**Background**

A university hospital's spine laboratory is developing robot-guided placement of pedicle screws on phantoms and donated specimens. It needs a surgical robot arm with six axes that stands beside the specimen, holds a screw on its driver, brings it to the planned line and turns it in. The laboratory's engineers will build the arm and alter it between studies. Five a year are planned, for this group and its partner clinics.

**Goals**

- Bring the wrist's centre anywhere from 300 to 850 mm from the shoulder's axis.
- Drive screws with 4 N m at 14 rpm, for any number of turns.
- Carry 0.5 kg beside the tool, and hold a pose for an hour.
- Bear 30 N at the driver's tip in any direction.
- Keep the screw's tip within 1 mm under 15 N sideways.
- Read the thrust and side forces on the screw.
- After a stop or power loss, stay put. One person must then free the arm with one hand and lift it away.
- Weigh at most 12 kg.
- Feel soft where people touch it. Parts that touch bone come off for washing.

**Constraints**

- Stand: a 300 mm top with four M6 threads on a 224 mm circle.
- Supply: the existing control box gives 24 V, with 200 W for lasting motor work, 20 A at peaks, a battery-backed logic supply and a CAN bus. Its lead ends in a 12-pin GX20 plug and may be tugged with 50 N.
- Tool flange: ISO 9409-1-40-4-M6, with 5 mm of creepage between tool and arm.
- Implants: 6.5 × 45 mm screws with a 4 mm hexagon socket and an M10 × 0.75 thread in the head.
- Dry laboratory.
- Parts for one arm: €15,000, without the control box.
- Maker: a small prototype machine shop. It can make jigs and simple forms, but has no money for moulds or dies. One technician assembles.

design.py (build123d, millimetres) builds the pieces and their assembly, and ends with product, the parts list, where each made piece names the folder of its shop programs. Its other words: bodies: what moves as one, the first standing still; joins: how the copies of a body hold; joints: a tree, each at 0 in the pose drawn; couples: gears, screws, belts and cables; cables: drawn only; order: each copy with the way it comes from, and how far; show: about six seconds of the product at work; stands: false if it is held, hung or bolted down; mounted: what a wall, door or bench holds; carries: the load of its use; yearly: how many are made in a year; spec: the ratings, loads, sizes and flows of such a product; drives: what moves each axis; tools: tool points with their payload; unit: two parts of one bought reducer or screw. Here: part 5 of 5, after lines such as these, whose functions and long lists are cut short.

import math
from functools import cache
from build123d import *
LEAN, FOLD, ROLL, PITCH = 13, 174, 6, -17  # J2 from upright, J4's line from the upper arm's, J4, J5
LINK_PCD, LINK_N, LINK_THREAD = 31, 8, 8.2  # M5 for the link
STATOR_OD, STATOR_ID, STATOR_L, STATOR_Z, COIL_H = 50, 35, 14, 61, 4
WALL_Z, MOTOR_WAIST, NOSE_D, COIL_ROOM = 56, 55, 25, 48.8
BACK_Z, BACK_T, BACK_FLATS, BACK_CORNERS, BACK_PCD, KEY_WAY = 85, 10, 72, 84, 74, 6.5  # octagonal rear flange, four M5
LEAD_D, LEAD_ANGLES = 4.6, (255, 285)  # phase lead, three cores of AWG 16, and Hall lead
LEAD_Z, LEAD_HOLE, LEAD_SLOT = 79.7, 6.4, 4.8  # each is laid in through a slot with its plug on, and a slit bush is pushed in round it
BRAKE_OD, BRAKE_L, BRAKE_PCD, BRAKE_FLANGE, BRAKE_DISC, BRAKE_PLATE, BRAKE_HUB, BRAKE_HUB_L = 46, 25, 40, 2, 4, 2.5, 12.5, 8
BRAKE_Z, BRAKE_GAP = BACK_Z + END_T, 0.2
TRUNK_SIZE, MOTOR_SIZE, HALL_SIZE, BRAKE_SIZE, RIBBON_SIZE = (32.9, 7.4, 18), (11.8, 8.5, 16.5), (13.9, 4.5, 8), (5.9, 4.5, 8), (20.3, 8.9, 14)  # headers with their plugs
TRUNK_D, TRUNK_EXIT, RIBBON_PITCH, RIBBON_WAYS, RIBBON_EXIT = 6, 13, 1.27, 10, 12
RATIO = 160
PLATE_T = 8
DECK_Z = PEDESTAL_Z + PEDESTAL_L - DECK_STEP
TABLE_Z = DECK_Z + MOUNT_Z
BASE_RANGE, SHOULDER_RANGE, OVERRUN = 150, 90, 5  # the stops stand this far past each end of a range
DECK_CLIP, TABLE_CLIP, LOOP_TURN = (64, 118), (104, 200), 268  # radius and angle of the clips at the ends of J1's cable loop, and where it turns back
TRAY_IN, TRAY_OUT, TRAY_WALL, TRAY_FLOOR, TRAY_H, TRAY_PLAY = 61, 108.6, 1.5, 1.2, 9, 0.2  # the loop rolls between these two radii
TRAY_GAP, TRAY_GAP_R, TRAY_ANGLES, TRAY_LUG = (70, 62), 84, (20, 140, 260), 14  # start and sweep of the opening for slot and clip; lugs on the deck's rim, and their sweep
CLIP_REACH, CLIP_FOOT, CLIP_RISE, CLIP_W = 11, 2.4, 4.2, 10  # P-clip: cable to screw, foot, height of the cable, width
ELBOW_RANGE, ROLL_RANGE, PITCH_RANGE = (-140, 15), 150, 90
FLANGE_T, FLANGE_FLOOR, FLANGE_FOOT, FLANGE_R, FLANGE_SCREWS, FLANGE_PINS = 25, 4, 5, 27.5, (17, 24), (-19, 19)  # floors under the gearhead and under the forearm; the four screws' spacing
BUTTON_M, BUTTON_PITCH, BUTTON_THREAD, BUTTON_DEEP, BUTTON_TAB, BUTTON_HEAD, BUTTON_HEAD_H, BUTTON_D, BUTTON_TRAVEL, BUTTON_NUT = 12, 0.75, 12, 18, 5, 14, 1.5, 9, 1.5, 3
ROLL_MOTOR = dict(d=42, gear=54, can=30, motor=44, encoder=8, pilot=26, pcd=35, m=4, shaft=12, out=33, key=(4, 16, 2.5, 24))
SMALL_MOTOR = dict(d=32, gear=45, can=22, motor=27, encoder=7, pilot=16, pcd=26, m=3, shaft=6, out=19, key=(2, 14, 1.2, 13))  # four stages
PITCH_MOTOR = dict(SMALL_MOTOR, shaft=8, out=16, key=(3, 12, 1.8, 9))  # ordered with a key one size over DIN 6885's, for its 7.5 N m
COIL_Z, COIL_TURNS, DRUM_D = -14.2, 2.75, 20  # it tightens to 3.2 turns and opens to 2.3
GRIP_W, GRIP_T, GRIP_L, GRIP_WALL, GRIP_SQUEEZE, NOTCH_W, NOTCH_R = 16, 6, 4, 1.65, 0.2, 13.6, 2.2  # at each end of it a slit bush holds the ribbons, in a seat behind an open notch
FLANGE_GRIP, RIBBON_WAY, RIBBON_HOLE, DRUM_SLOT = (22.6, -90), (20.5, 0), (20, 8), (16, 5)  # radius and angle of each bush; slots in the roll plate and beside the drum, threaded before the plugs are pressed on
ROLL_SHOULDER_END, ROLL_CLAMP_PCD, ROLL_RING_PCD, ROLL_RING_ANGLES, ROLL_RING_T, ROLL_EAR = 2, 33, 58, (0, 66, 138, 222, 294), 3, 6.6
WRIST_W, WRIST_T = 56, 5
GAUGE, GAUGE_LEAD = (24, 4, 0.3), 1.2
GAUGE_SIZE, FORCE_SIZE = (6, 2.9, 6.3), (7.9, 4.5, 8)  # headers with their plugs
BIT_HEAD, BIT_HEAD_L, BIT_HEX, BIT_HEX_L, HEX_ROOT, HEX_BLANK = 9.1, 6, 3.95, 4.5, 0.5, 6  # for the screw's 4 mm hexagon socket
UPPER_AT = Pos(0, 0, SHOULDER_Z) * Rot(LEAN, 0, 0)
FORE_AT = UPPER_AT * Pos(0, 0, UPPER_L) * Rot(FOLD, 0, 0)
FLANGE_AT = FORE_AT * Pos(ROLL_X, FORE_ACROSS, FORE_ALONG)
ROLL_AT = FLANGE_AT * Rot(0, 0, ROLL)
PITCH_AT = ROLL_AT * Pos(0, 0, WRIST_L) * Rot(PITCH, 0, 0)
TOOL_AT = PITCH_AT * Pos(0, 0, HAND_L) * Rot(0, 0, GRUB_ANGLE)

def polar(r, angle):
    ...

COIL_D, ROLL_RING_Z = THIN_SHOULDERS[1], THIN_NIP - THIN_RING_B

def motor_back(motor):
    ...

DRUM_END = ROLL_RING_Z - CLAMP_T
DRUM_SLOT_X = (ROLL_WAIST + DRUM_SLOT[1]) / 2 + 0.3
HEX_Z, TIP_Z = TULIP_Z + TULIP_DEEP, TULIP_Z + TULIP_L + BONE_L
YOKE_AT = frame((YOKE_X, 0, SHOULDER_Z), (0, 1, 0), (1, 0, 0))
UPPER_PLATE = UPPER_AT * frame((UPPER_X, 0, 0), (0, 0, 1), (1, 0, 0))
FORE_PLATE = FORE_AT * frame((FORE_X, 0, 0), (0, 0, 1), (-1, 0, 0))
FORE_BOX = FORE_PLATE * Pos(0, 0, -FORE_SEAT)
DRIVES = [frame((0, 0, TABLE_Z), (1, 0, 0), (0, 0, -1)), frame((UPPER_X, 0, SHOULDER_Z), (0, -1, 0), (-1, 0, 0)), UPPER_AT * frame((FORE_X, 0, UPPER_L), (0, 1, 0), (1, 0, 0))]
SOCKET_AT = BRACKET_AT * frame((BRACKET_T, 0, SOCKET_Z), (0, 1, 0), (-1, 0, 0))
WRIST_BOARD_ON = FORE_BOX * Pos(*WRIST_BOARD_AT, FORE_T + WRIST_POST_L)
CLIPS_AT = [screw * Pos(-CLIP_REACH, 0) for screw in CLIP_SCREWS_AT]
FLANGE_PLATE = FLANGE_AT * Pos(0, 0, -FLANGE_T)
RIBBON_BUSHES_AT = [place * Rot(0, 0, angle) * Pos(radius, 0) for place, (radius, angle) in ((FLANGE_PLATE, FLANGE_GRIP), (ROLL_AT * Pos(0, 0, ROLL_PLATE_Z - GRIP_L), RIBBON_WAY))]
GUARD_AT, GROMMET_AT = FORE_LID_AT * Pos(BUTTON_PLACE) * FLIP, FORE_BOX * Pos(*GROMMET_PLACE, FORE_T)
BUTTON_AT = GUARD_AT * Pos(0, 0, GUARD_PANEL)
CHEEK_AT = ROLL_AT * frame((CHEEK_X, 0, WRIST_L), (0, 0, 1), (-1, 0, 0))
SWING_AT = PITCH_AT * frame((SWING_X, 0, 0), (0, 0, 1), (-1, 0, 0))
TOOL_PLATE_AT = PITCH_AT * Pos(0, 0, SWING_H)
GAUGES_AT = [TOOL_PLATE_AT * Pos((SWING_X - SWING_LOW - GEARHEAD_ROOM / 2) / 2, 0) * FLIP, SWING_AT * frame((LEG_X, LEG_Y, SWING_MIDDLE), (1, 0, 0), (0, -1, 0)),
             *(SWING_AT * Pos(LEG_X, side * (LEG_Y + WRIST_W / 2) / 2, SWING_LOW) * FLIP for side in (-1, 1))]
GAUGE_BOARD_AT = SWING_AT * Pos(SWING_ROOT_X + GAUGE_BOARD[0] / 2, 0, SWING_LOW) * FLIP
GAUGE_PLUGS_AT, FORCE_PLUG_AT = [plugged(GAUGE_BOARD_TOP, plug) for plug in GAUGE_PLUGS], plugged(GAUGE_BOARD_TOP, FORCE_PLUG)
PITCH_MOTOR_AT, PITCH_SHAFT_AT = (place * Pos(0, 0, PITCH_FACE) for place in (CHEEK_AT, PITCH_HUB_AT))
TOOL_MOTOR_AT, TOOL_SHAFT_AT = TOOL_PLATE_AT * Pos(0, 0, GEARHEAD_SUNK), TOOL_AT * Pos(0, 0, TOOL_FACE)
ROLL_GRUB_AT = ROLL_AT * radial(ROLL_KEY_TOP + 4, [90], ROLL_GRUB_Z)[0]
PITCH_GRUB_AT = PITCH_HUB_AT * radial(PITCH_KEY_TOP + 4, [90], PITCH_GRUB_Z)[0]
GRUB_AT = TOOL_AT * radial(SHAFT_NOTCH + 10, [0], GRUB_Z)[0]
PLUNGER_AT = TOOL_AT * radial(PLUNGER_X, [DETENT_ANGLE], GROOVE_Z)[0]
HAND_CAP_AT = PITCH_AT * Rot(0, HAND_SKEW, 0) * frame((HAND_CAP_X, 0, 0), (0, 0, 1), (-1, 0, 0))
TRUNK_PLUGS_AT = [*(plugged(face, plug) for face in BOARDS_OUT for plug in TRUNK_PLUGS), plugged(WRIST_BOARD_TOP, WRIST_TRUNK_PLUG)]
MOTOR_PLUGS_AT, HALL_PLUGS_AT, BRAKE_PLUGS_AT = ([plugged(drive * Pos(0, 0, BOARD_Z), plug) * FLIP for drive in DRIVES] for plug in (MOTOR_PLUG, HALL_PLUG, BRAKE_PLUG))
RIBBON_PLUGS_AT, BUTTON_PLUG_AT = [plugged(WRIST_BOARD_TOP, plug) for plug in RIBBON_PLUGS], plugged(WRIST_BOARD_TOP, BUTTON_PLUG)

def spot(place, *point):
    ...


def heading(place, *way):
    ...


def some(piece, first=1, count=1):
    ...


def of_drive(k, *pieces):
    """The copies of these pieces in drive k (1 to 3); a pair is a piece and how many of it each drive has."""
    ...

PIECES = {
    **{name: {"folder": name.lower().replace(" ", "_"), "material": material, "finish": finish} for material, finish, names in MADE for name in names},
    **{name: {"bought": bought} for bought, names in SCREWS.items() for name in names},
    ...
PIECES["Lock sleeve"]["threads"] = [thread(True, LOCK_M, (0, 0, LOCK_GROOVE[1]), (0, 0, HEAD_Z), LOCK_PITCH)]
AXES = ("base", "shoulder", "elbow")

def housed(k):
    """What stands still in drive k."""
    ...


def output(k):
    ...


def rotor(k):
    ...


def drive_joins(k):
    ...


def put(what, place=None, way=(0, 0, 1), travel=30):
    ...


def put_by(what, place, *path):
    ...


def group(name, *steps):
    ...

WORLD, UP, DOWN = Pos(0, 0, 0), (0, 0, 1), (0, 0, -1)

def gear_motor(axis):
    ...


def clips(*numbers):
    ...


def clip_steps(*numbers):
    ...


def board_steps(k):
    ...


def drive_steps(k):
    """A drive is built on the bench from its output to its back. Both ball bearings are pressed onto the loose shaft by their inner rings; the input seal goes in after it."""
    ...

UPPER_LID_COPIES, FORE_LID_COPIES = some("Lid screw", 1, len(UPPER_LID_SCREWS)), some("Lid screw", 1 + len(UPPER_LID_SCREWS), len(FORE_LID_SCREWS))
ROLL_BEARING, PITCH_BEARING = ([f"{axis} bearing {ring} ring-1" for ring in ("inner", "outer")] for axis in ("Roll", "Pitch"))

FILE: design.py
WRIST_PLUGS, HAND_PLUGS = ["Trunk plug-7", "Brake plug-4", *some("Ribbon plug", 1, 3)], ["Force plug-1", *some("Gauge plug", 1, 3)]
# Cables have no steps of their own: each clip and bush is closed round its cable at its step, and every plug goes in before its cover
ORDER = [
    group("stand", put("Foot-1"), group("inlet", put("Socket bracket-1"), put("Socket-1", SOCKET_AT, DOWN), put("Socket nut-1", SOCKET_AT)), put("@inlet", WORLD, UP, 50), put(some("Bracket screw", 1, 2), WORLD),
          put("Pedestal-1", WORLD, UP, 60), put(some("Foot screw", 1, 6), WORLD, DOWN), put("Pedestal cover-1", WORLD, UP, 140)), put("@stand"),
    group("deck", put("Deck-1"), put(some("Stop pin", 1, 2), WORLD), *clip_steps(1), drive_steps(1), put("@drive 1", WORLD, DOWN), put(some("Mount screw", 1, 4), WORLD, DOWN, 140)),
    put("@deck", WORLD, UP, 150), put(some("Deck screw", 1, 6), WORLD),
    put("Cable tray-1", WORLD), *(put(screw, WORLD, (*polar(1, angle), 0), 15) for screw, angle in zip(some("Tray screw", 1, 3), TRAY_ANGLES)),
    group("turret", put("Turntable-1"), put("Stop pin-3", WORLD, DOWN), put("Stop pad-1", WORLD, DOWN), *clip_steps(2),
          group("yoke", put("Yoke-1"), put(some("Plate dowel", 1, 2), WORLD, DOWN), put(some("Stop pin", 4, 2), YOKE_AT), *clip_steps(3)), put("@yoke", WORLD), put(some("Gusset", 1, 2), WORLD),
          put(some("Yoke screw", 1, 6), WORLD, DOWN), put(some("Yoke screw", 7, 2), YOKE_AT)),
    put("@turret", WORLD), put(of_drive(1, ("Link screw", LINK_N)), WORLD), put("Yoke cover-1", YOKE_AT, DOWN, 40), put("Yoke edge cover-1", WORLD, UP, 160),
    drive_steps(2), put("@drive 2", DRIVES[1], UP, 40), put(some("Mount screw", 5, 4), DRIVES[1], UP, 140),
    group("upper arm", put("Upper arm-1"), put("Stop pin-6", UPPER_PLATE, DOWN), put("Stop pad-2", UPPER_PLATE, DOWN), put("Upper arm lid-1", UPPER_PLATE), put(UPPER_LID_COPIES, UPPER_PLATE), *clip_steps(4, 5, 6, 7)),
    put("@upper arm", UPPER_PLATE), put(of_drive(2, ("Link screw", LINK_N)), UPPER_PLATE),
    drive_steps(3), put("@drive 3", DRIVES[2], DOWN, 50), put(some("Elbow screw", 1, 4), UPPER_PLATE, UP, 45), *board_steps(3),
    put_by("Drive cover front-1", WORLD, (0, -80, 0), (0, 0, 150)), put("Drive cover back-1", WORLD, (0, 1, 0), 130),
    put_by("Turntable cover-1", WORLD, (-200, 0, 0)),
    put("Upper cover outside-1", UPPER_PLATE, UP, 70), put("Upper cover inside-1", UPPER_PLATE, DOWN, 40), put("Elbow cover-1", UPPER_AT, UP, 100), put("Board cover-1", UPPER_PLATE, UP, 70),
    group("forearm", put("Forearm-1"), put(some("Plate dowel", 3, 2), FORE_AT), put("Grommet-1", GROMMET_AT), put("Forearm lid-1", FORE_PLATE, DOWN), put(FORE_LID_COPIES, FORE_PLATE, DOWN), *clip_steps(8),
          group("release", put("Button guard-1"), put(["Release switch-1", "Release button-1"], BUTTON_AT, UP, 40), put("Release nut-1", BUTTON_AT, DOWN)), put("@release", BUTTON_AT), put("Guard screw-1", BUTTON_AT),
          put(some("Wrist board post", 1, 4), WRIST_BOARD_ON), group("wrist board", put("Wrist board-1"), put(WRIST_PLUGS, WRIST_BOARD_ON)),
          put("@wrist board", WRIST_BOARD_ON), put(some("Wrist board screw", 1, 4), WRIST_BOARD_ON),
          group("roll drive", put("Roll flange-1"), put(some("Roll stop", 1, 2), FORE_AT), put("Ribbon bush-1", FORE_AT, DOWN, 10),
                group("roll motor", put(gear_motor("Roll")), put("Roll key-1", ROLL_AT, (0, 1, 0), 10)), put("@roll motor", FORE_AT, DOWN, 50), put(some("Roll motor screw", 1, 4), FORE_AT, UP, 40)),
          put("@roll drive", FORE_AT, UP, 120), put(some("Flange screw", 1, 4), FORE_AT),
          put("Forearm cover left-1", FORE_PLATE, UP, 100), put("Forearm cover right-1", FORE_PLATE, DOWN, 50)),
    put("@forearm", FORE_PLATE), put(of_drive(3, ("Link screw", LINK_N)), FORE_PLATE), put("Forearm cover top-1", FORE_AT, DOWN, 130),
    group("roll hub", put("Roll hub-1"), put("Roll ring-1", ROLL_AT, DOWN), put(ROLL_BEARING, ROLL_AT, DOWN), put("Roll clamp-1", ROLL_AT, DOWN), put(some("Roll clamp screw", 1, 4), ROLL_AT, DOWN)),
    put("@roll hub", ROLL_AT), put(some("Roll ring screw", 1, 5), ROLL_AT), put("Roll set screw-1", ROLL_GRUB_AT), put("Ribbon bush-2", ROLL_AT, UP, 10),
    group("roll", put("Roll plate-1"),
          group("cheek", put("Roll cheek-1"), put(["Roll dog-1", "Plate dowel-5"], ROLL_AT, DOWN), put("Pitch barrel-1", CHEEK_AT), put(some("Barrel screw", 1, 4), CHEEK_AT, DOWN)),
          put("@cheek", ROLL_AT), put(some("Cheek screw", 1, 2), ROLL_AT, DOWN)),
    put("@roll", ROLL_AT), put(some("Roll hub screw", 1, 4), ROLL_AT), put("Roll cover-1", CHEEK_AT, UP, 70),
    group("pitch motor", put(gear_motor("Pitch")), put("Pitch key-1", PITCH_SHAFT_AT, (0, 1, 0), 10)), put("@pitch motor", CHEEK_AT, DOWN, 45), put("Pitch motor cover-1", CHEEK_AT, DOWN, 40),
    group("hand", put("Pitch arm-1"), put("Pitch stop-1", SWING_AT, DOWN), put(some("Plate dowel", 6, 2), PITCH_AT), *(put(f"Strain bridge-{k}", GAUGES_AT[k - 1], UP, 10) for k in (2, 3, 4)),
          group("gauge board", put("Gauge board-1"), put(HAND_PLUGS, GAUGE_BOARD_AT)), put("@gauge board", GAUGE_BOARD_AT), put(some("Gauge board screw", 1, 2), GAUGE_BOARD_AT)),
    put("@hand", SWING_AT, UP, 35),
    put(PITCH_BEARING, SWING_AT), put("Pitch clamp-1", SWING_AT), put(some("Pitch motor screw", 1, 4), SWING_AT),
    put("Pitch hub-1", SWING_AT), put(some("Pitch hub screw", 1, 4), SWING_AT), put("Pitch set screw-1", PITCH_GRUB_AT),
    group("tool drive", put("Tool plate-1"), put("Strain bridge-1", GAUGES_AT[0]), put(gear_motor("Tool"), PITCH_AT, DOWN, 40), put(some("Tool motor screw", 1, 4), PITCH_AT), put("Tool key-1", TOOL_AT, (0, 1, 0), 10)),
    put("@tool drive", PITCH_AT, UP, 90), put(some("Tool plate screw", 1, 3), PITCH_AT),
    put("Hand cover front-1", PITCH_AT, (0, 1, 0), 50), put("Hand cover back-1", PITCH_AT, (0, -1, 0), 50), put("Hand cover cap-1", HAND_CAP_AT),
    group("ring", put("Adapter ring-1"), put("Tool hub-1", TOOL_AT, DOWN)), put("@ring", TOOL_AT), put("Set screw-1", GRUB_AT, UP, 35),
    group("tool", put("Coupling body-1"), put("Bit socket-1", TOOL_AT), put("Tool dowel-1", TOOL_AT, DOWN, 40), put("Tool insulator-1", TOOL_AT, DOWN)),
    put("@tool", TOOL_AT), put(some("Tool screw", 1, 4), TOOL_AT, UP, 50),
    group("driver", put("Coupling nose-1"), put("Lock sleeve-1", TOOL_AT, DOWN), put("Driver bit-1", TOOL_AT, UP, 45), put("Pedicle screw-1", TOOL_AT)),
    put("@driver", TOOL_AT), put("Ball plunger-1", PLUNGER_AT)]


def via(body, place, *points, across=(0, 1, 0)):
    """Stations of a cable in the frame of place; a ribbon's width lies along across."""
    return [(body, spot(place, *point), heading(place, *across).normalized()) for point in points]


def cable(d, finish, stations, aside=0):
    """At each station the cable runs along the circle through its neighbours."""
    legs = [b[1] - a[1] for a, b in zip(stations, stations[1:])]
    ways = [legs[0], *(a / a.dot(a) + b / b.dot(b) for a, b in zip(legs, legs[1:])), legs[-1]]
    ways = [way.normalized() for way in ways]
    return {"d": d, "finish": finish, "through": [[body, point + (across - way * across.dot(way)).normalized() * aside if aside else point, way] for (body, point, across), way in zip(stations, ways)]}


def ribbon(stations):
    """Ten ways of AWG 26: the motor's two leads; ground, supply, clock, data and battery of its encoder; and ground, supply and data for the gauge board, which only J6's ribbon uses."""
    return [cable(RIBBON_PITCH, "red plastic" if k == 0 else "grey plastic", stations, (k - (RIBBON_WAYS - 1) / 2) * RIBBON_PITCH) for k in range(RIBBON_WAYS)]


def split_off(strands, stations):
    """The ribbon's last three ways leave it before its last two stations, and run on through others."""
    tails = [cable(RIBBON_PITCH, "grey plastic", stations, k * RIBBON_PITCH) for k in (-1, 0, 1)]
    return [*strands[:-3], *({**strand, "through": strand["through"][:-2] + tail["through"]} for strand, tail in zip(strands[-3:], tails))]


def out_of(body, plug, across=(0, 1, 0)):
    """Where a trunk leaves a plug."""
    return via(body, plug, (0, -TRUNK_SIZE[1] / 2, TRUNK_EXIT), (0, -TRUNK_SIZE[1] / 2 - 2, TRUNK_EXIT), across=across)


def ribbon_out_of(plug):
    return via("forearm", plug, (0, -RIBBON_SIZE[1] / 2, RIBBON_EXIT), (0, -RIBBON_SIZE[1] / 2 - 2, RIBBON_EXIT), across=(1, 0, 0))


def coil(aside):
    """A ribbon's way across J4: through the flange's bush, round the drum, and through the hub's bush; the two lie aside of its middle."""
    count, outer, inner = round(8 * COIL_TURNS), COIL_D / 2 - 2 * RIBBON_PITCH, DRUM_SLOT_X - 1
    turns = [(*polar(outer + (inner - outer) * k / count + aside, FLANGE_GRIP[1] - 45 * k), COIL_Z) for k in range(1, count)]
    return (via("forearm", RIBBON_BUSHES_AT[0], (aside, 0, -1), (aside, 0, FLANGE_FLOOR - 1), (aside, 0, FLANGE_FLOOR + 1)) + via("forearm", FLANGE_AT, *turns[:count // 2], across=UP) + via("wrist", FLANGE_AT, *turns[count // 2:], across=UP)
            + via("wrist", ROLL_AT, (inner + aside, 0, DRUM_END), (inner + aside, 0, ROLL_SHOULDER_END)) + via("wrist", RIBBON_BUSHES_AT[1], (aside, 0, -2), (aside, 0, GRIP_L), (aside, 0, GRIP_L + WRIST_T)))


def clipped(body, number, way=1):
    """Through a clip, along its y or against it."""
    return via(body, CLIPS_AT[number - 1], *((0, way * end * (CLIP_W / 2 + 1), CLIP_RISE) for end in (-1, 1)))


def around(radius, z, *angles):
    return [(*polar(radius, angle), z) for angle in angles]


def leads(k, body):
    at, cables = DRIVES[k - 1], []
    bend = 3 * LEAD_D
    for colour, angle, plug, size in zip(("black rubber", "blue plastic"), LEAD_ANGLES, (MOTOR_PLUGS_AT, HALL_PLUGS_AT), (MOTOR_SIZE, HALL_SIZE)):
        way = [(COIL_ROOM / 2 - 1, LEAD_Z), (BACK_FLATS / 2 - 2, LEAD_Z), *((BACK_FLATS / 2 + x, LEAD_Z + bend - z) for z, x in (polar(bend, a) for a in (0, 45, 90)))]
        cables.append(cable(LEAD_D, colour, via(body, at, *((*polar(r, angle), z) for r, z in way)) + via(body, plug[k - 1], (0, 0, size[2] + 2), (0, 0, size[2]))))
    stations = via(body, at, (0, -BRAKE_OD / 2, BRAKE_Z + 12), (0, -BRAKE_OD / 2 - 4, BRAKE_Z + 12)) + via(body, BRAKE_PLUGS_AT[k - 1], (0, 0, BRAKE_SIZE[2] + 1), (0, 0, BRAKE_SIZE[2]))
    cables.append(cable(2, "red plastic", stations))
    return cables


LOOP_Z = DECK_Z + PLATE_T + TRAY_FLOOR + TRUNK_D / 2 + 0.3
CORES = ("red", "red", "black", "black", "orange", "violet", "yellow", "blue")  # from the socket's pins to J1's board
INLET = via("stand", SOCKET_AT, (0, 0, -13.5), (0, 0, -15), across=(1, 0, 0)) + via("stand", WORLD, (-40, 35, 26), (-27, 46, 26), across=(0, 1, 0)) + out_of("stand", TRUNK_PLUGS_AT[0], across=(1, 0, 0))[::-1]
TRUNKS = [
    out_of("stand", TRUNK_PLUGS_AT[1]) + via("stand", WORLD, (27, 52, 32), (37, 54, 53), (34, 60, 92), (29, 66, 121), (9, 69, 143)) + clipped("stand", 1)
    + via("stand", WORLD, *around(DECK_CLIP[0], LOOP_Z, 145, 170, 195, 220, 240, 255))
    + via("stand", Rot(0, 0, LOOP_TURN) * Pos(84, 0), *around(20, LOOP_Z, 180, 150, 120, 90, 60, 30, 0))  # the loop under the turntable rolls with J1
    + via("turret", WORLD, *around(TABLE_CLIP[0], LOOP_Z, 260, 248, 232, 216)) + clipped("turret", 2, -1)
    + via("turret", WORLD, (-106, 0, 160), (-104, 17, 181), (-99, 27, 205), (-88, 16, 226), (-89, -12, 233), (-87, -37, 221), (-66, -44, 203), (-49, -29, 200)) + out_of("turret", TRUNK_PLUGS_AT[3])[::-1],
    out_of("turret", TRUNK_PLUGS_AT[2]) + via("turret", WORLD, (-39, 31, 204), (-18, 47, 211), (14, 52, 219), (44, 52, 230), (61, 49, 258)) + clipped("turret", 3, -1)
    + via("turret", WORLD, (60, 56, 300), (56, 82, 310), (58, 111, 313)) + via("upper arm", UPPER_AT, (62, 143, 42), (68, 144, 66), (72, 122, 84), (73, 96, 104), (73, 89, 135))  # J2's loop
    + clipped("upper arm", 4, -1) + clipped("upper arm", 5, -1) + clipped("upper arm", 6, -1)
    + via("upper arm", UPPER_AT, (72, 84, 372), (74, 91, 388), (86, 94, 406), (102, 90, 425), (115, 82, 446), (124, 65, 470), (131, 44, 486), (134, 24, 493)) + out_of("upper arm", TRUNK_PLUGS_AT[5])[::-1],
    out_of("upper arm", TRUNK_PLUGS_AT[4]) + via("upper arm", UPPER_AT, (128, -27, 494), (113, -32, 492)) + clipped("upper arm", 7, -1)
    + via("upper arm", UPPER_AT, (73, -27, 496), (64, -14, 503), (62, 3, 510), (67, 37, 525), (62, 44, 558), (54, 22, 589), (46, -16, 591))  # J3's loop, round the drive's waist
    + via("forearm", FORE_AT, (36, 42, -14), (27, 63, 16)) + clipped("forearm", 8)
    + via("forearm", FORE_AT, (26, 101, 74), (26, 97, 97), (21, 89, 118), (3, 88, 130), (-13, 100, 129), (-22, 120, 120), (-27, 144, 112), (-30, 166, 117), (-31, 176, 133)) + out_of("forearm", TRUNK_PLUGS_AT[6])[::-1]]
RIBBONS = [
    ribbon_out_of(RIBBON_PLUGS_AT[0]) + via("forearm", FORE_AT, (-34, 139, 168), (-43, 141, 162), (-52, 152, 153), across=UP)
    + via("forearm", FLANGE_PLATE, *((0, -ROLL_MOTOR["can"] / 2 - out, motor_back(ROLL_MOTOR) + 4) for out in (3, 0.3)), across=(1, 0, 0)),
    ribbon_out_of(RIBBON_PLUGS_AT[1]) + via("forearm", FORE_AT, (-34, 140, 215), (-43, 143, 221), (-53, 156, 235), across=(1, 0, 1)) + coil(-RIBBON_PITCH / 2)
    + via("wrist", ROLL_AT, (26, 0, 36), (38, 0, 46), (48, 0, 55), (43, 0, 66), across=(0.6, 1, -0.6))
    + via("wrist", PITCH_MOTOR_AT, *((0, 0, motor_back(PITCH_MOTOR) - out) for out in (3, 0)), across=(1, 0.5, 0)),
    ribbon_out_of(RIBBON_PLUGS_AT[2]) + via("forearm", FORE_AT, (-34, 137, 194), (-44, 139, 206), (-54, 152, 229), across=(1, 0, 1)) + coil(RIBBON_PITCH / 2)
    + via("wrist", ROLL_AT, (20, -9, 38), (17, -28, 47), across=(1, 0.5, 0))
    + via("hand", PITCH_AT, (7, -32, -9), (1, -22, 5), (0, -16, 17), across=(1, 0, 0)) + via("hand", TOOL_MOTOR_AT, *((0, -SMALL_MOTOR["can"] / 2 - out, motor_back(SMALL_MOTOR) + 4) for out in (2, 0.3)), across=(1, 0, 0))]
FORCE_WAY = (via("hand", PITCH_AT, (2, -17, 28), (-8, -17, 39), across=(1, 0, 1)) + via("hand", PITCH_AT, (-18, -9, 47), across=(0, 1, 1))
             + via("hand", FORCE_PLUG_AT, (0, 0, FORCE_SIZE[2] + 3), (0, 0, FORCE_SIZE[2]), across=(-1, 0, 0)))
GAUGE_LEADS = [via("hand", foil, (0, 0, GAUGE[2]), (0, 0, GAUGE[2] + 0.5)) + via("hand", PITCH_AT, *way) + via("hand", plug, (0, 0, GAUGE_SIZE[2] + 1), (0, 0, GAUGE_SIZE[2]))
               for foil, plug, way in zip(GAUGES_AT, [*GAUGE_PLUGS_AT, GAUGE_PLUGS_AT[2]],
                                          ([(-28, 0, 80)], [(-46, 20.3, 67), (-33, 20, 71), (-28, 15.5, 73)], [(-32, -24.5, 69), (-27, -18, 72)], [(-32, 24, 66), (-25, 13, 67), (-24, -4, 71)]))]
BUTTON_LEAD = (via("forearm", FORE_BOX, (228, 192, 22), (224, 204, 21), across=(1, 0, 0)) + via("forearm", GROMMET_AT, (0, 0, -4), (0, 0, 3), (0, 0, 17), (0, -4, 22), across=(1, 0, 0))
               + via("forearm", BUTTON_PLUG_AT, (0, 0, BRAKE_SIZE[2] + 1), (0, 0, BRAKE_SIZE[2]), across=(1, 0, 0)))
BUTTON_CORES = [cable(1.3, "orange plastic", via("forearm", BUTTON_AT, *((1.5 * side, 0, -BUTTON_DEEP - BUTTON_TAB - out) for out in (0, 1)), across=(1, 0, 0)) + BUTTON_LEAD, side) for side in (-1, 1)]

product = {
    "name": "Pedicle screw robot arm",
    "yearly": 5,
    "pieces": PIECES,

    "bodies": {
        "stand": [],
        "turret": ["Turntable-1", "Yoke-1", *some("Gusset", 1, 2), *some("Plate dowel", 1, 2), *some("Yoke screw", 1, 8), *some("Stop pin", 3, 3), "Stop pad-1", *clips(2, 3), *output(1), *housed(2),
                   "Turntable cover-1", "Drive cover front-1", "Drive cover back-1", "Yoke cover-1", "Yoke edge cover-1"],
        "upper arm": ["Upper arm-1", "Upper arm lid-1", *UPPER_LID_COPIES, "Stop pin-6", "Stop pad-2", *clips(4, 5, 6, 7), *some("Elbow screw", 1, 4), *output(2), *housed(3),
                      "Upper cover outside-1", "Upper cover inside-1", "Elbow cover-1", "Board cover-1"],
        "forearm": ["Forearm-1", "Forearm lid-1", *FORE_LID_COPIES, *clips(8), "Roll flange-1", *some("Roll stop", 1, 2), *some("Plate dowel", 3, 2), *some("Flange screw", 1, 4), "Ribbon bush-1",
                    *gear_motor("Roll")[:3], *some("Roll motor screw", 1, 4), ROLL_BEARING[1], "Roll ring-1", *some("Roll ring screw", 1, 5), *output(3),
                    "Button guard-1", "Guard screw-1", "Release switch-1", "Release nut-1", "Grommet-1",
                    "Wrist board-1", *some("Wrist board post", 1, 4), *some("Wrist board screw", 1, 4), *WRIST_PLUGS, "Forearm cover top-1", "Forearm cover left-1", "Forearm cover right-1"],
        "wrist": ["Roll shaft-1", "Roll key-1", "Roll hub-1", "Roll set screw-1", "Ribbon bush-2", ROLL_BEARING[0], "Roll clamp-1", *some("Roll clamp screw", 1, 4),
                  "Roll plate-1", *some("Roll hub screw", 1, 4), "Roll cheek-1", "Roll dog-1", "Plate dowel-5", *some("Cheek screw", 1, 2),
                  "Pitch barrel-1", *some("Barrel screw", 1, 4), *gear_motor("Pitch")[:3], PITCH_BEARING[0], "Pitch clamp-1", *some("Pitch motor screw", 1, 4), "Roll cover-1", "Pitch motor cover-1"],
        "hand": ["Pitch shaft-1", "Pitch key-1", "Pitch hub-1", "Pitch set screw-1", *some("Pitch hub screw", 1, 4), PITCH_BEARING[1], "Pitch arm-1", "Pitch stop-1", *some("Plate dowel", 6, 2),
                 "Tool plate-1", *some("Tool plate screw", 1, 3), *some("Tool motor screw", 1, 4), *gear_motor("Tool")[:3],
                 *some("Strain bridge", 1, 4), "Gauge board-1", *some("Gauge board screw", 1, 2), *HAND_PLUGS, "Hand cover front-1", "Hand cover back-1", "Hand cover cap-1"],
        "tool": ["Tool shaft-1", "Tool key-1", "Tool hub-1", "Set screw-1", "Adapter ring-1", "Tool insulator-1", "Coupling body-1", "Tool dowel-1", *some("Tool screw", 1, 4), "Coupling nose-1", "Bit socket-1",
                 "Ball plunger-1", "Driver bit-1", "Lock sleeve-1", "Pedicle screw-1"],  # nose and sleeve are drawn screwed tight, and have no joint of their own
        "button": ["Release button-1"],
        **{f"{axis} rotor": rotor(k) for k, axis in enumerate(AXES, 1)}},
    "joins": [
        *drive_joins(1), *drive_joins(2), *drive_joins(3),
        *([stop, plate, "press"] for stop, plate in zip(some("Stop pin", 1, 6), ("Deck-1", "Deck-1", "Turntable-1", "Yoke-1", "Yoke-1", "Upper arm-1"))),
        *([dowel, plate, "press"] for dowel, plate in zip(some("Plate dowel", 1, 7), ("Yoke-1", "Yoke-1", "Forearm-1", "Forearm-1", "Roll cheek-1", "Pitch arm-1", "Pitch arm-1"))),
        *([stop, plate, "press"] for stop, plate in zip([*some("Roll stop", 1, 2), "Roll dog-1", "Pitch stop-1"], ("Roll flange-1", "Roll flange-1", "Roll cheek-1", "Pitch arm-1"))),
        ["Stop pad-1", "Stop pin-3", "press"], ["Stop pad-2", "Stop pin-6", "press"], ["Ribbon bush-1", "Roll flange-1", "press"], ["Ribbon bush-2", "Roll hub-1", "press"],
        ["Tool hub-1", "Adapter ring-1", "press"], ["Tool dowel-1", "Coupling body-1", "press"], ["Bit socket-1", "Coupling body-1", "press"], ["Lock sleeve-1", "Coupling nose-1", "press"],
        ["Upper arm lid-1", "Upper arm-1", "glue"], ["Forearm lid-1", "Forearm-1", "glue"],
        *([plug, "Wrist board-1", "solder"] for plug in WRIST_PLUGS), *([plug, "Gauge board-1", "solder"] for plug in HAND_PLUGS),
        *([foil, plate, "glue"] for foil, plate in zip(some("Strain bridge", 1, 4), ("Tool plate-1", "Pitch arm-1", "Pitch arm-1", "Pitch arm-1"))),
        # The covers come off without tools: their glue is double-sided tape, and their seams close with sewn-on hook-and-loop tape, which is not drawn
        ["Pedestal cover-1", "Pedestal-1", "glue"], ["Pitch motor cover-1", "Pitch encoder-1", "glue"],
        ["Turntable cover-1", "Turntable-1", "glue"], ["Yoke cover-1", "Yoke-1", "glue"], ["Yoke edge cover-1", "Yoke-1", "glue"], ["Upper cover outside-1", "Upper arm-1", "glue"],
        ["Elbow cover-1", "Upper arm-1", "glue"], ["Forearm cover left-1", "Forearm-1", "glue"], ["Roll cover-1", "Roll hub-1", "glue"], ["Hand cover front-1", "Pitch arm-1", "glue"], ["Hand cover back-1", "Pitch arm-1", "glue"],
        ["Drive cover front-1", "Yoke cover-1", "sew"], ["Drive cover back-1", "Drive cover front-1", "sew"], ["Upper cover inside-1", "Upper cover outside-1", "sew"], ["Board cover-1", "Elbow cover-1", "sew"],
        ["Forearm cover right-1", "Forearm cover left-1", "sew"], ["Forearm cover top-1", "Forearm cover left-1", "sew"], ["Hand cover back-1", "Hand cover front-1", "sew"], ["Hand cover cap-1", "Hand cover front-1", "sew"],
        ["Forearm cover top-1", "Forearm cover right-1", "sew"], ["Hand cover cap-1", "Hand cover back-1", "sew"], ["Drive cover front-1", "Turntable cover-1", "glue"], ["Drive cover back-1", "Turntable cover-1", "glue"]],
    # The ranges are the controller's. J1, J2, J4 and J5 have pin stops 5 degrees further (J2's rear one 1 degree), and J3 has a lug. No axis needs homing: J4 to J6 count their motors' turns on the wrist board's cell,
    # which has a core of its own to each encoder, lasts ten months off (225 mAh at 30 uA), is read at each start, and is changed with the arm on;
    # at J1 to J3 the output magnet, true to 0.2 degrees by a table that is stored when the drive is built and to 0.35 with the motor ring's field, picks the motor magnet's period of 1.1 degrees.
    "joints": [
        {"name": "base", "type": "hinge", "on": "stand", "moves": "turret", "at": (0, 0, TABLE_Z), "axis": UP, "range": (-BASE_RANGE, BASE_RANGE)},
        {"name": "shoulder", "type": "hinge", "on": "turret", "moves": "upper arm", "at": DRIVES[1].position, "axis": (1, 0, 0), "range": (-SHOULDER_RANGE - LEAN, SHOULDER_RANGE - LEAN)},
        {"name": "elbow", "type": "hinge", "on": "upper arm", "moves": "forearm", "at": DRIVES[2].position, "axis": (1, 0, 0), "range": ELBOW_RANGE},
        {"name": "roll", "type": "hinge", "on": "forearm", "moves": "wrist", "at": FLANGE_AT.position, "axis": heading(ROLL_AT, *UP), "range": (-ROLL_RANGE - ROLL, ROLL_RANGE - ROLL)},
        {"name": "pitch", "type": "hinge", "on": "wrist", "moves": "hand", "at": CHEEK_AT.position, "axis": heading(ROLL_AT, 1, 0, 0), "range": (-PITCH_RANGE - PITCH, PITCH_RANGE - PITCH)},
        {"name": "screw", "type": "hinge", "on": "hand", "moves": "tool", "at": TOOL_PLATE_AT.position, "axis": heading(TOOL_AT, *UP)},
        {"name": "release", "type": "slide", "on": "forearm", "moves": "button", "at": spot(BUTTON_AT, 0, 0, BUTTON_HEAD_H), "axis": heading(BUTTON_AT, *DOWN), "range": (0, BUTTON_TRAVEL)},
        *({"name": f"{axis} motor", "type": "hinge", "on": body, "moves": f"{axis} rotor", "at": spot(drive, 0, 0, STATOR_Z), "axis": way}
          for axis, body, drive, way in zip(AXES, ("stand", "turret", "upper arm"), DRIVES, (UP, (1, 0, 0), (1, 0, 0))))],
    "couples": [{"follows": f"{axis} motor", "drive": axis, "ratio": -RATIO, "between": of_drive(k, "Wave generator", "Flexspline"), "unit": True} for k, axis in enumerate(AXES, 1)],
    # With the screw engaged, the controller holds the force on it to 60 N along and 15 N across by the hand's strain bridges, and checks that against the phase shunts. 15 N at the tip is 3.3 N m at J5.
    # J4: 28 mN m x 300 x 60% is 5 N m. J5 and J6: 10 mN m x 60% is 5.4 N m through 900 to 1 and 4.2 through 700 to 1, at 10,000 rpm.
    # J4 to J6 have no brake: with the rail cut, only the friction of their gearing holds the hand, which hangs about plumb at work.
    "drives": [
        *({"joint": axis, "by": of_drive(k, "Stator", "Rotor"), "rated": 40, "peak": 90, "speed": 30, "brake": True} for k, axis in enumerate(AXES, 1)),
        {"joint": "roll", "by": ["Roll gearhead-1", "Roll shaft-1"], "rated": 5, "peak": 10, "speed": 60},
        {"joint": "pitch", "by": ["Pitch gearhead-1", "Pitch shaft-1"], "rated": 5, "peak": 7.5, "speed": 60},
        {"joint": "screw", "by": ["Tool gearhead-1", "Tool shaft-1"], "rated": 4, "peak": 6, "speed": 85}],
    "tools": [{"on": "Driver bit-1", "at": spot(TOOL_AT, 0, 0, HEX_Z + BIT_HEX_L), "payload_kg": 0.5}],
    # Supply, from the separate control box through the GX20 socket and the three nine-core trunks, board to board:
    #   drive rail 24 V, 20 A: J1 to J3 draw 4.8 A each at 90 N m and full speed, the wrist 4.4 A, so 18.8 A with all at their peak and 8 A at their rating;
    #   it runs on four pins and four returns, which are paired behind the socket onto two cores of AWG 18 and two poles of each plug;
    #   brake rail 24 V, 0.9 A, on a core of its own, which no motor can feed; logic rail 24 V, 1.5 A, which the box's standby battery keeps on; CAN at 1 Mbit/s on the last two pins;
    #   the box holds the medical mains supply, a fuse for each rail, and a two-channel stop relay with contacts in the drive rail and the brake rail, so that the motors stop and all three brakes close.
    #   On the arm's side of those contacts, a shunt regulator in the box (26.5 V, 50 W) takes what the motors feed back when they brake or lower the arm
    #   The socket's shell joins the frame to the lead's earthed screen, and the tool is insulated from the frame.
    # After a stop or a loss of mains, the guarded button on the forearm puts the logic rail on the ninth core, which opens all three brakes without any controller, so that one hand frees the arm and lifts it.
    #   A relay on each joint board has then shorted the windings: left to itself with the button held, J2 sinks 2 degrees a second as posed and 7 at full reach. The brakes' own levers are for service.
    # J1, J2, J3: each joint board drives its motor (4.4 A rated, 9 A for 90 N m) by three half bridges and two shunts through the black phase lead, reads its Hall sensors and thermistor by the blue lead,
    #   and reads the output magnet and the motor magnet by two chips on its inner face; it switches the brake (24 V, 0.3 A) by the red lead.
    # J4, J5, J6: the wrist board drives each gear motor by an H-bridge (limited to 2.75 A at J4, 0.85 A at J5 and J6) and reads its encoder, through one ten-way ribbon each; J6's current gives the screw's torque.
    #   Each bridge input has a pull-down, so that a reset leaves the motors off. J6's ribbon also feeds and reads the gauge board.
    # The trunk is clipped on both sides of J1, J2 and J3, and the loop between takes the joint's whole range; the leads are drawn with their cores in one sleeve
    "cables": [*(cable(1.6, f"{colour} plastic", INLET, 1.7 * (k - 3.5)) for k, colour in enumerate(CORES)),
               *(cable(TRUNK_D, "black rubber", stations) for stations in TRUNKS), *leads(1, "stand"), *leads(2, "turret"), *leads(3, "upper arm"),
               *ribbon(RIBBONS[0]), *ribbon(RIBBONS[1]), *split_off(ribbon(RIBBONS[2]), FORCE_WAY), *(cable(GAUGE_LEAD, "white plastic", stations) for stations in GAUGE_LEADS), *BUTTON_CORES],
    "order": ORDER,
    "show": [
        {"move": {"base": 45, "shoulder": -20, "elbow": -80, "roll": 70, "pitch": 30}, "seconds": 1.6},
        {"move": {"base": -1, "shoulder": -12.8, "elbow": -5.8, "roll": 0, "pitch": 18.5}, "seconds": 1.6},
        {"move": {"base": 0, "shoulder": 0, "elbow": 0, "pitch": 0}, "seconds": 0.8},
        {"move": {"base": 0.1, "shoulder": 2, "elbow": 0.6, "pitch": -2.6, "screw": 1440}, "seconds": 2.4, "steady": True}],
    "carries": [{"on": ["Driver bit-1"], "newtons": 30, "way": heading(TOOL_AT, *DOWN)}],
    "stands": False,
    "mounted": ["Foot-1"],
    "spec": {"grams": 11100, "volts": 24, "watts": 200,
             "loads": [{"joint": "screw", "newton_metres": 4}, {"on": "Driver bit-1", "newtons": 30, "way": heading(TOOL_AT, 1, 0, 0), "at": spot(TOOL_AT, 0, 0, HEX_Z)}]},
}
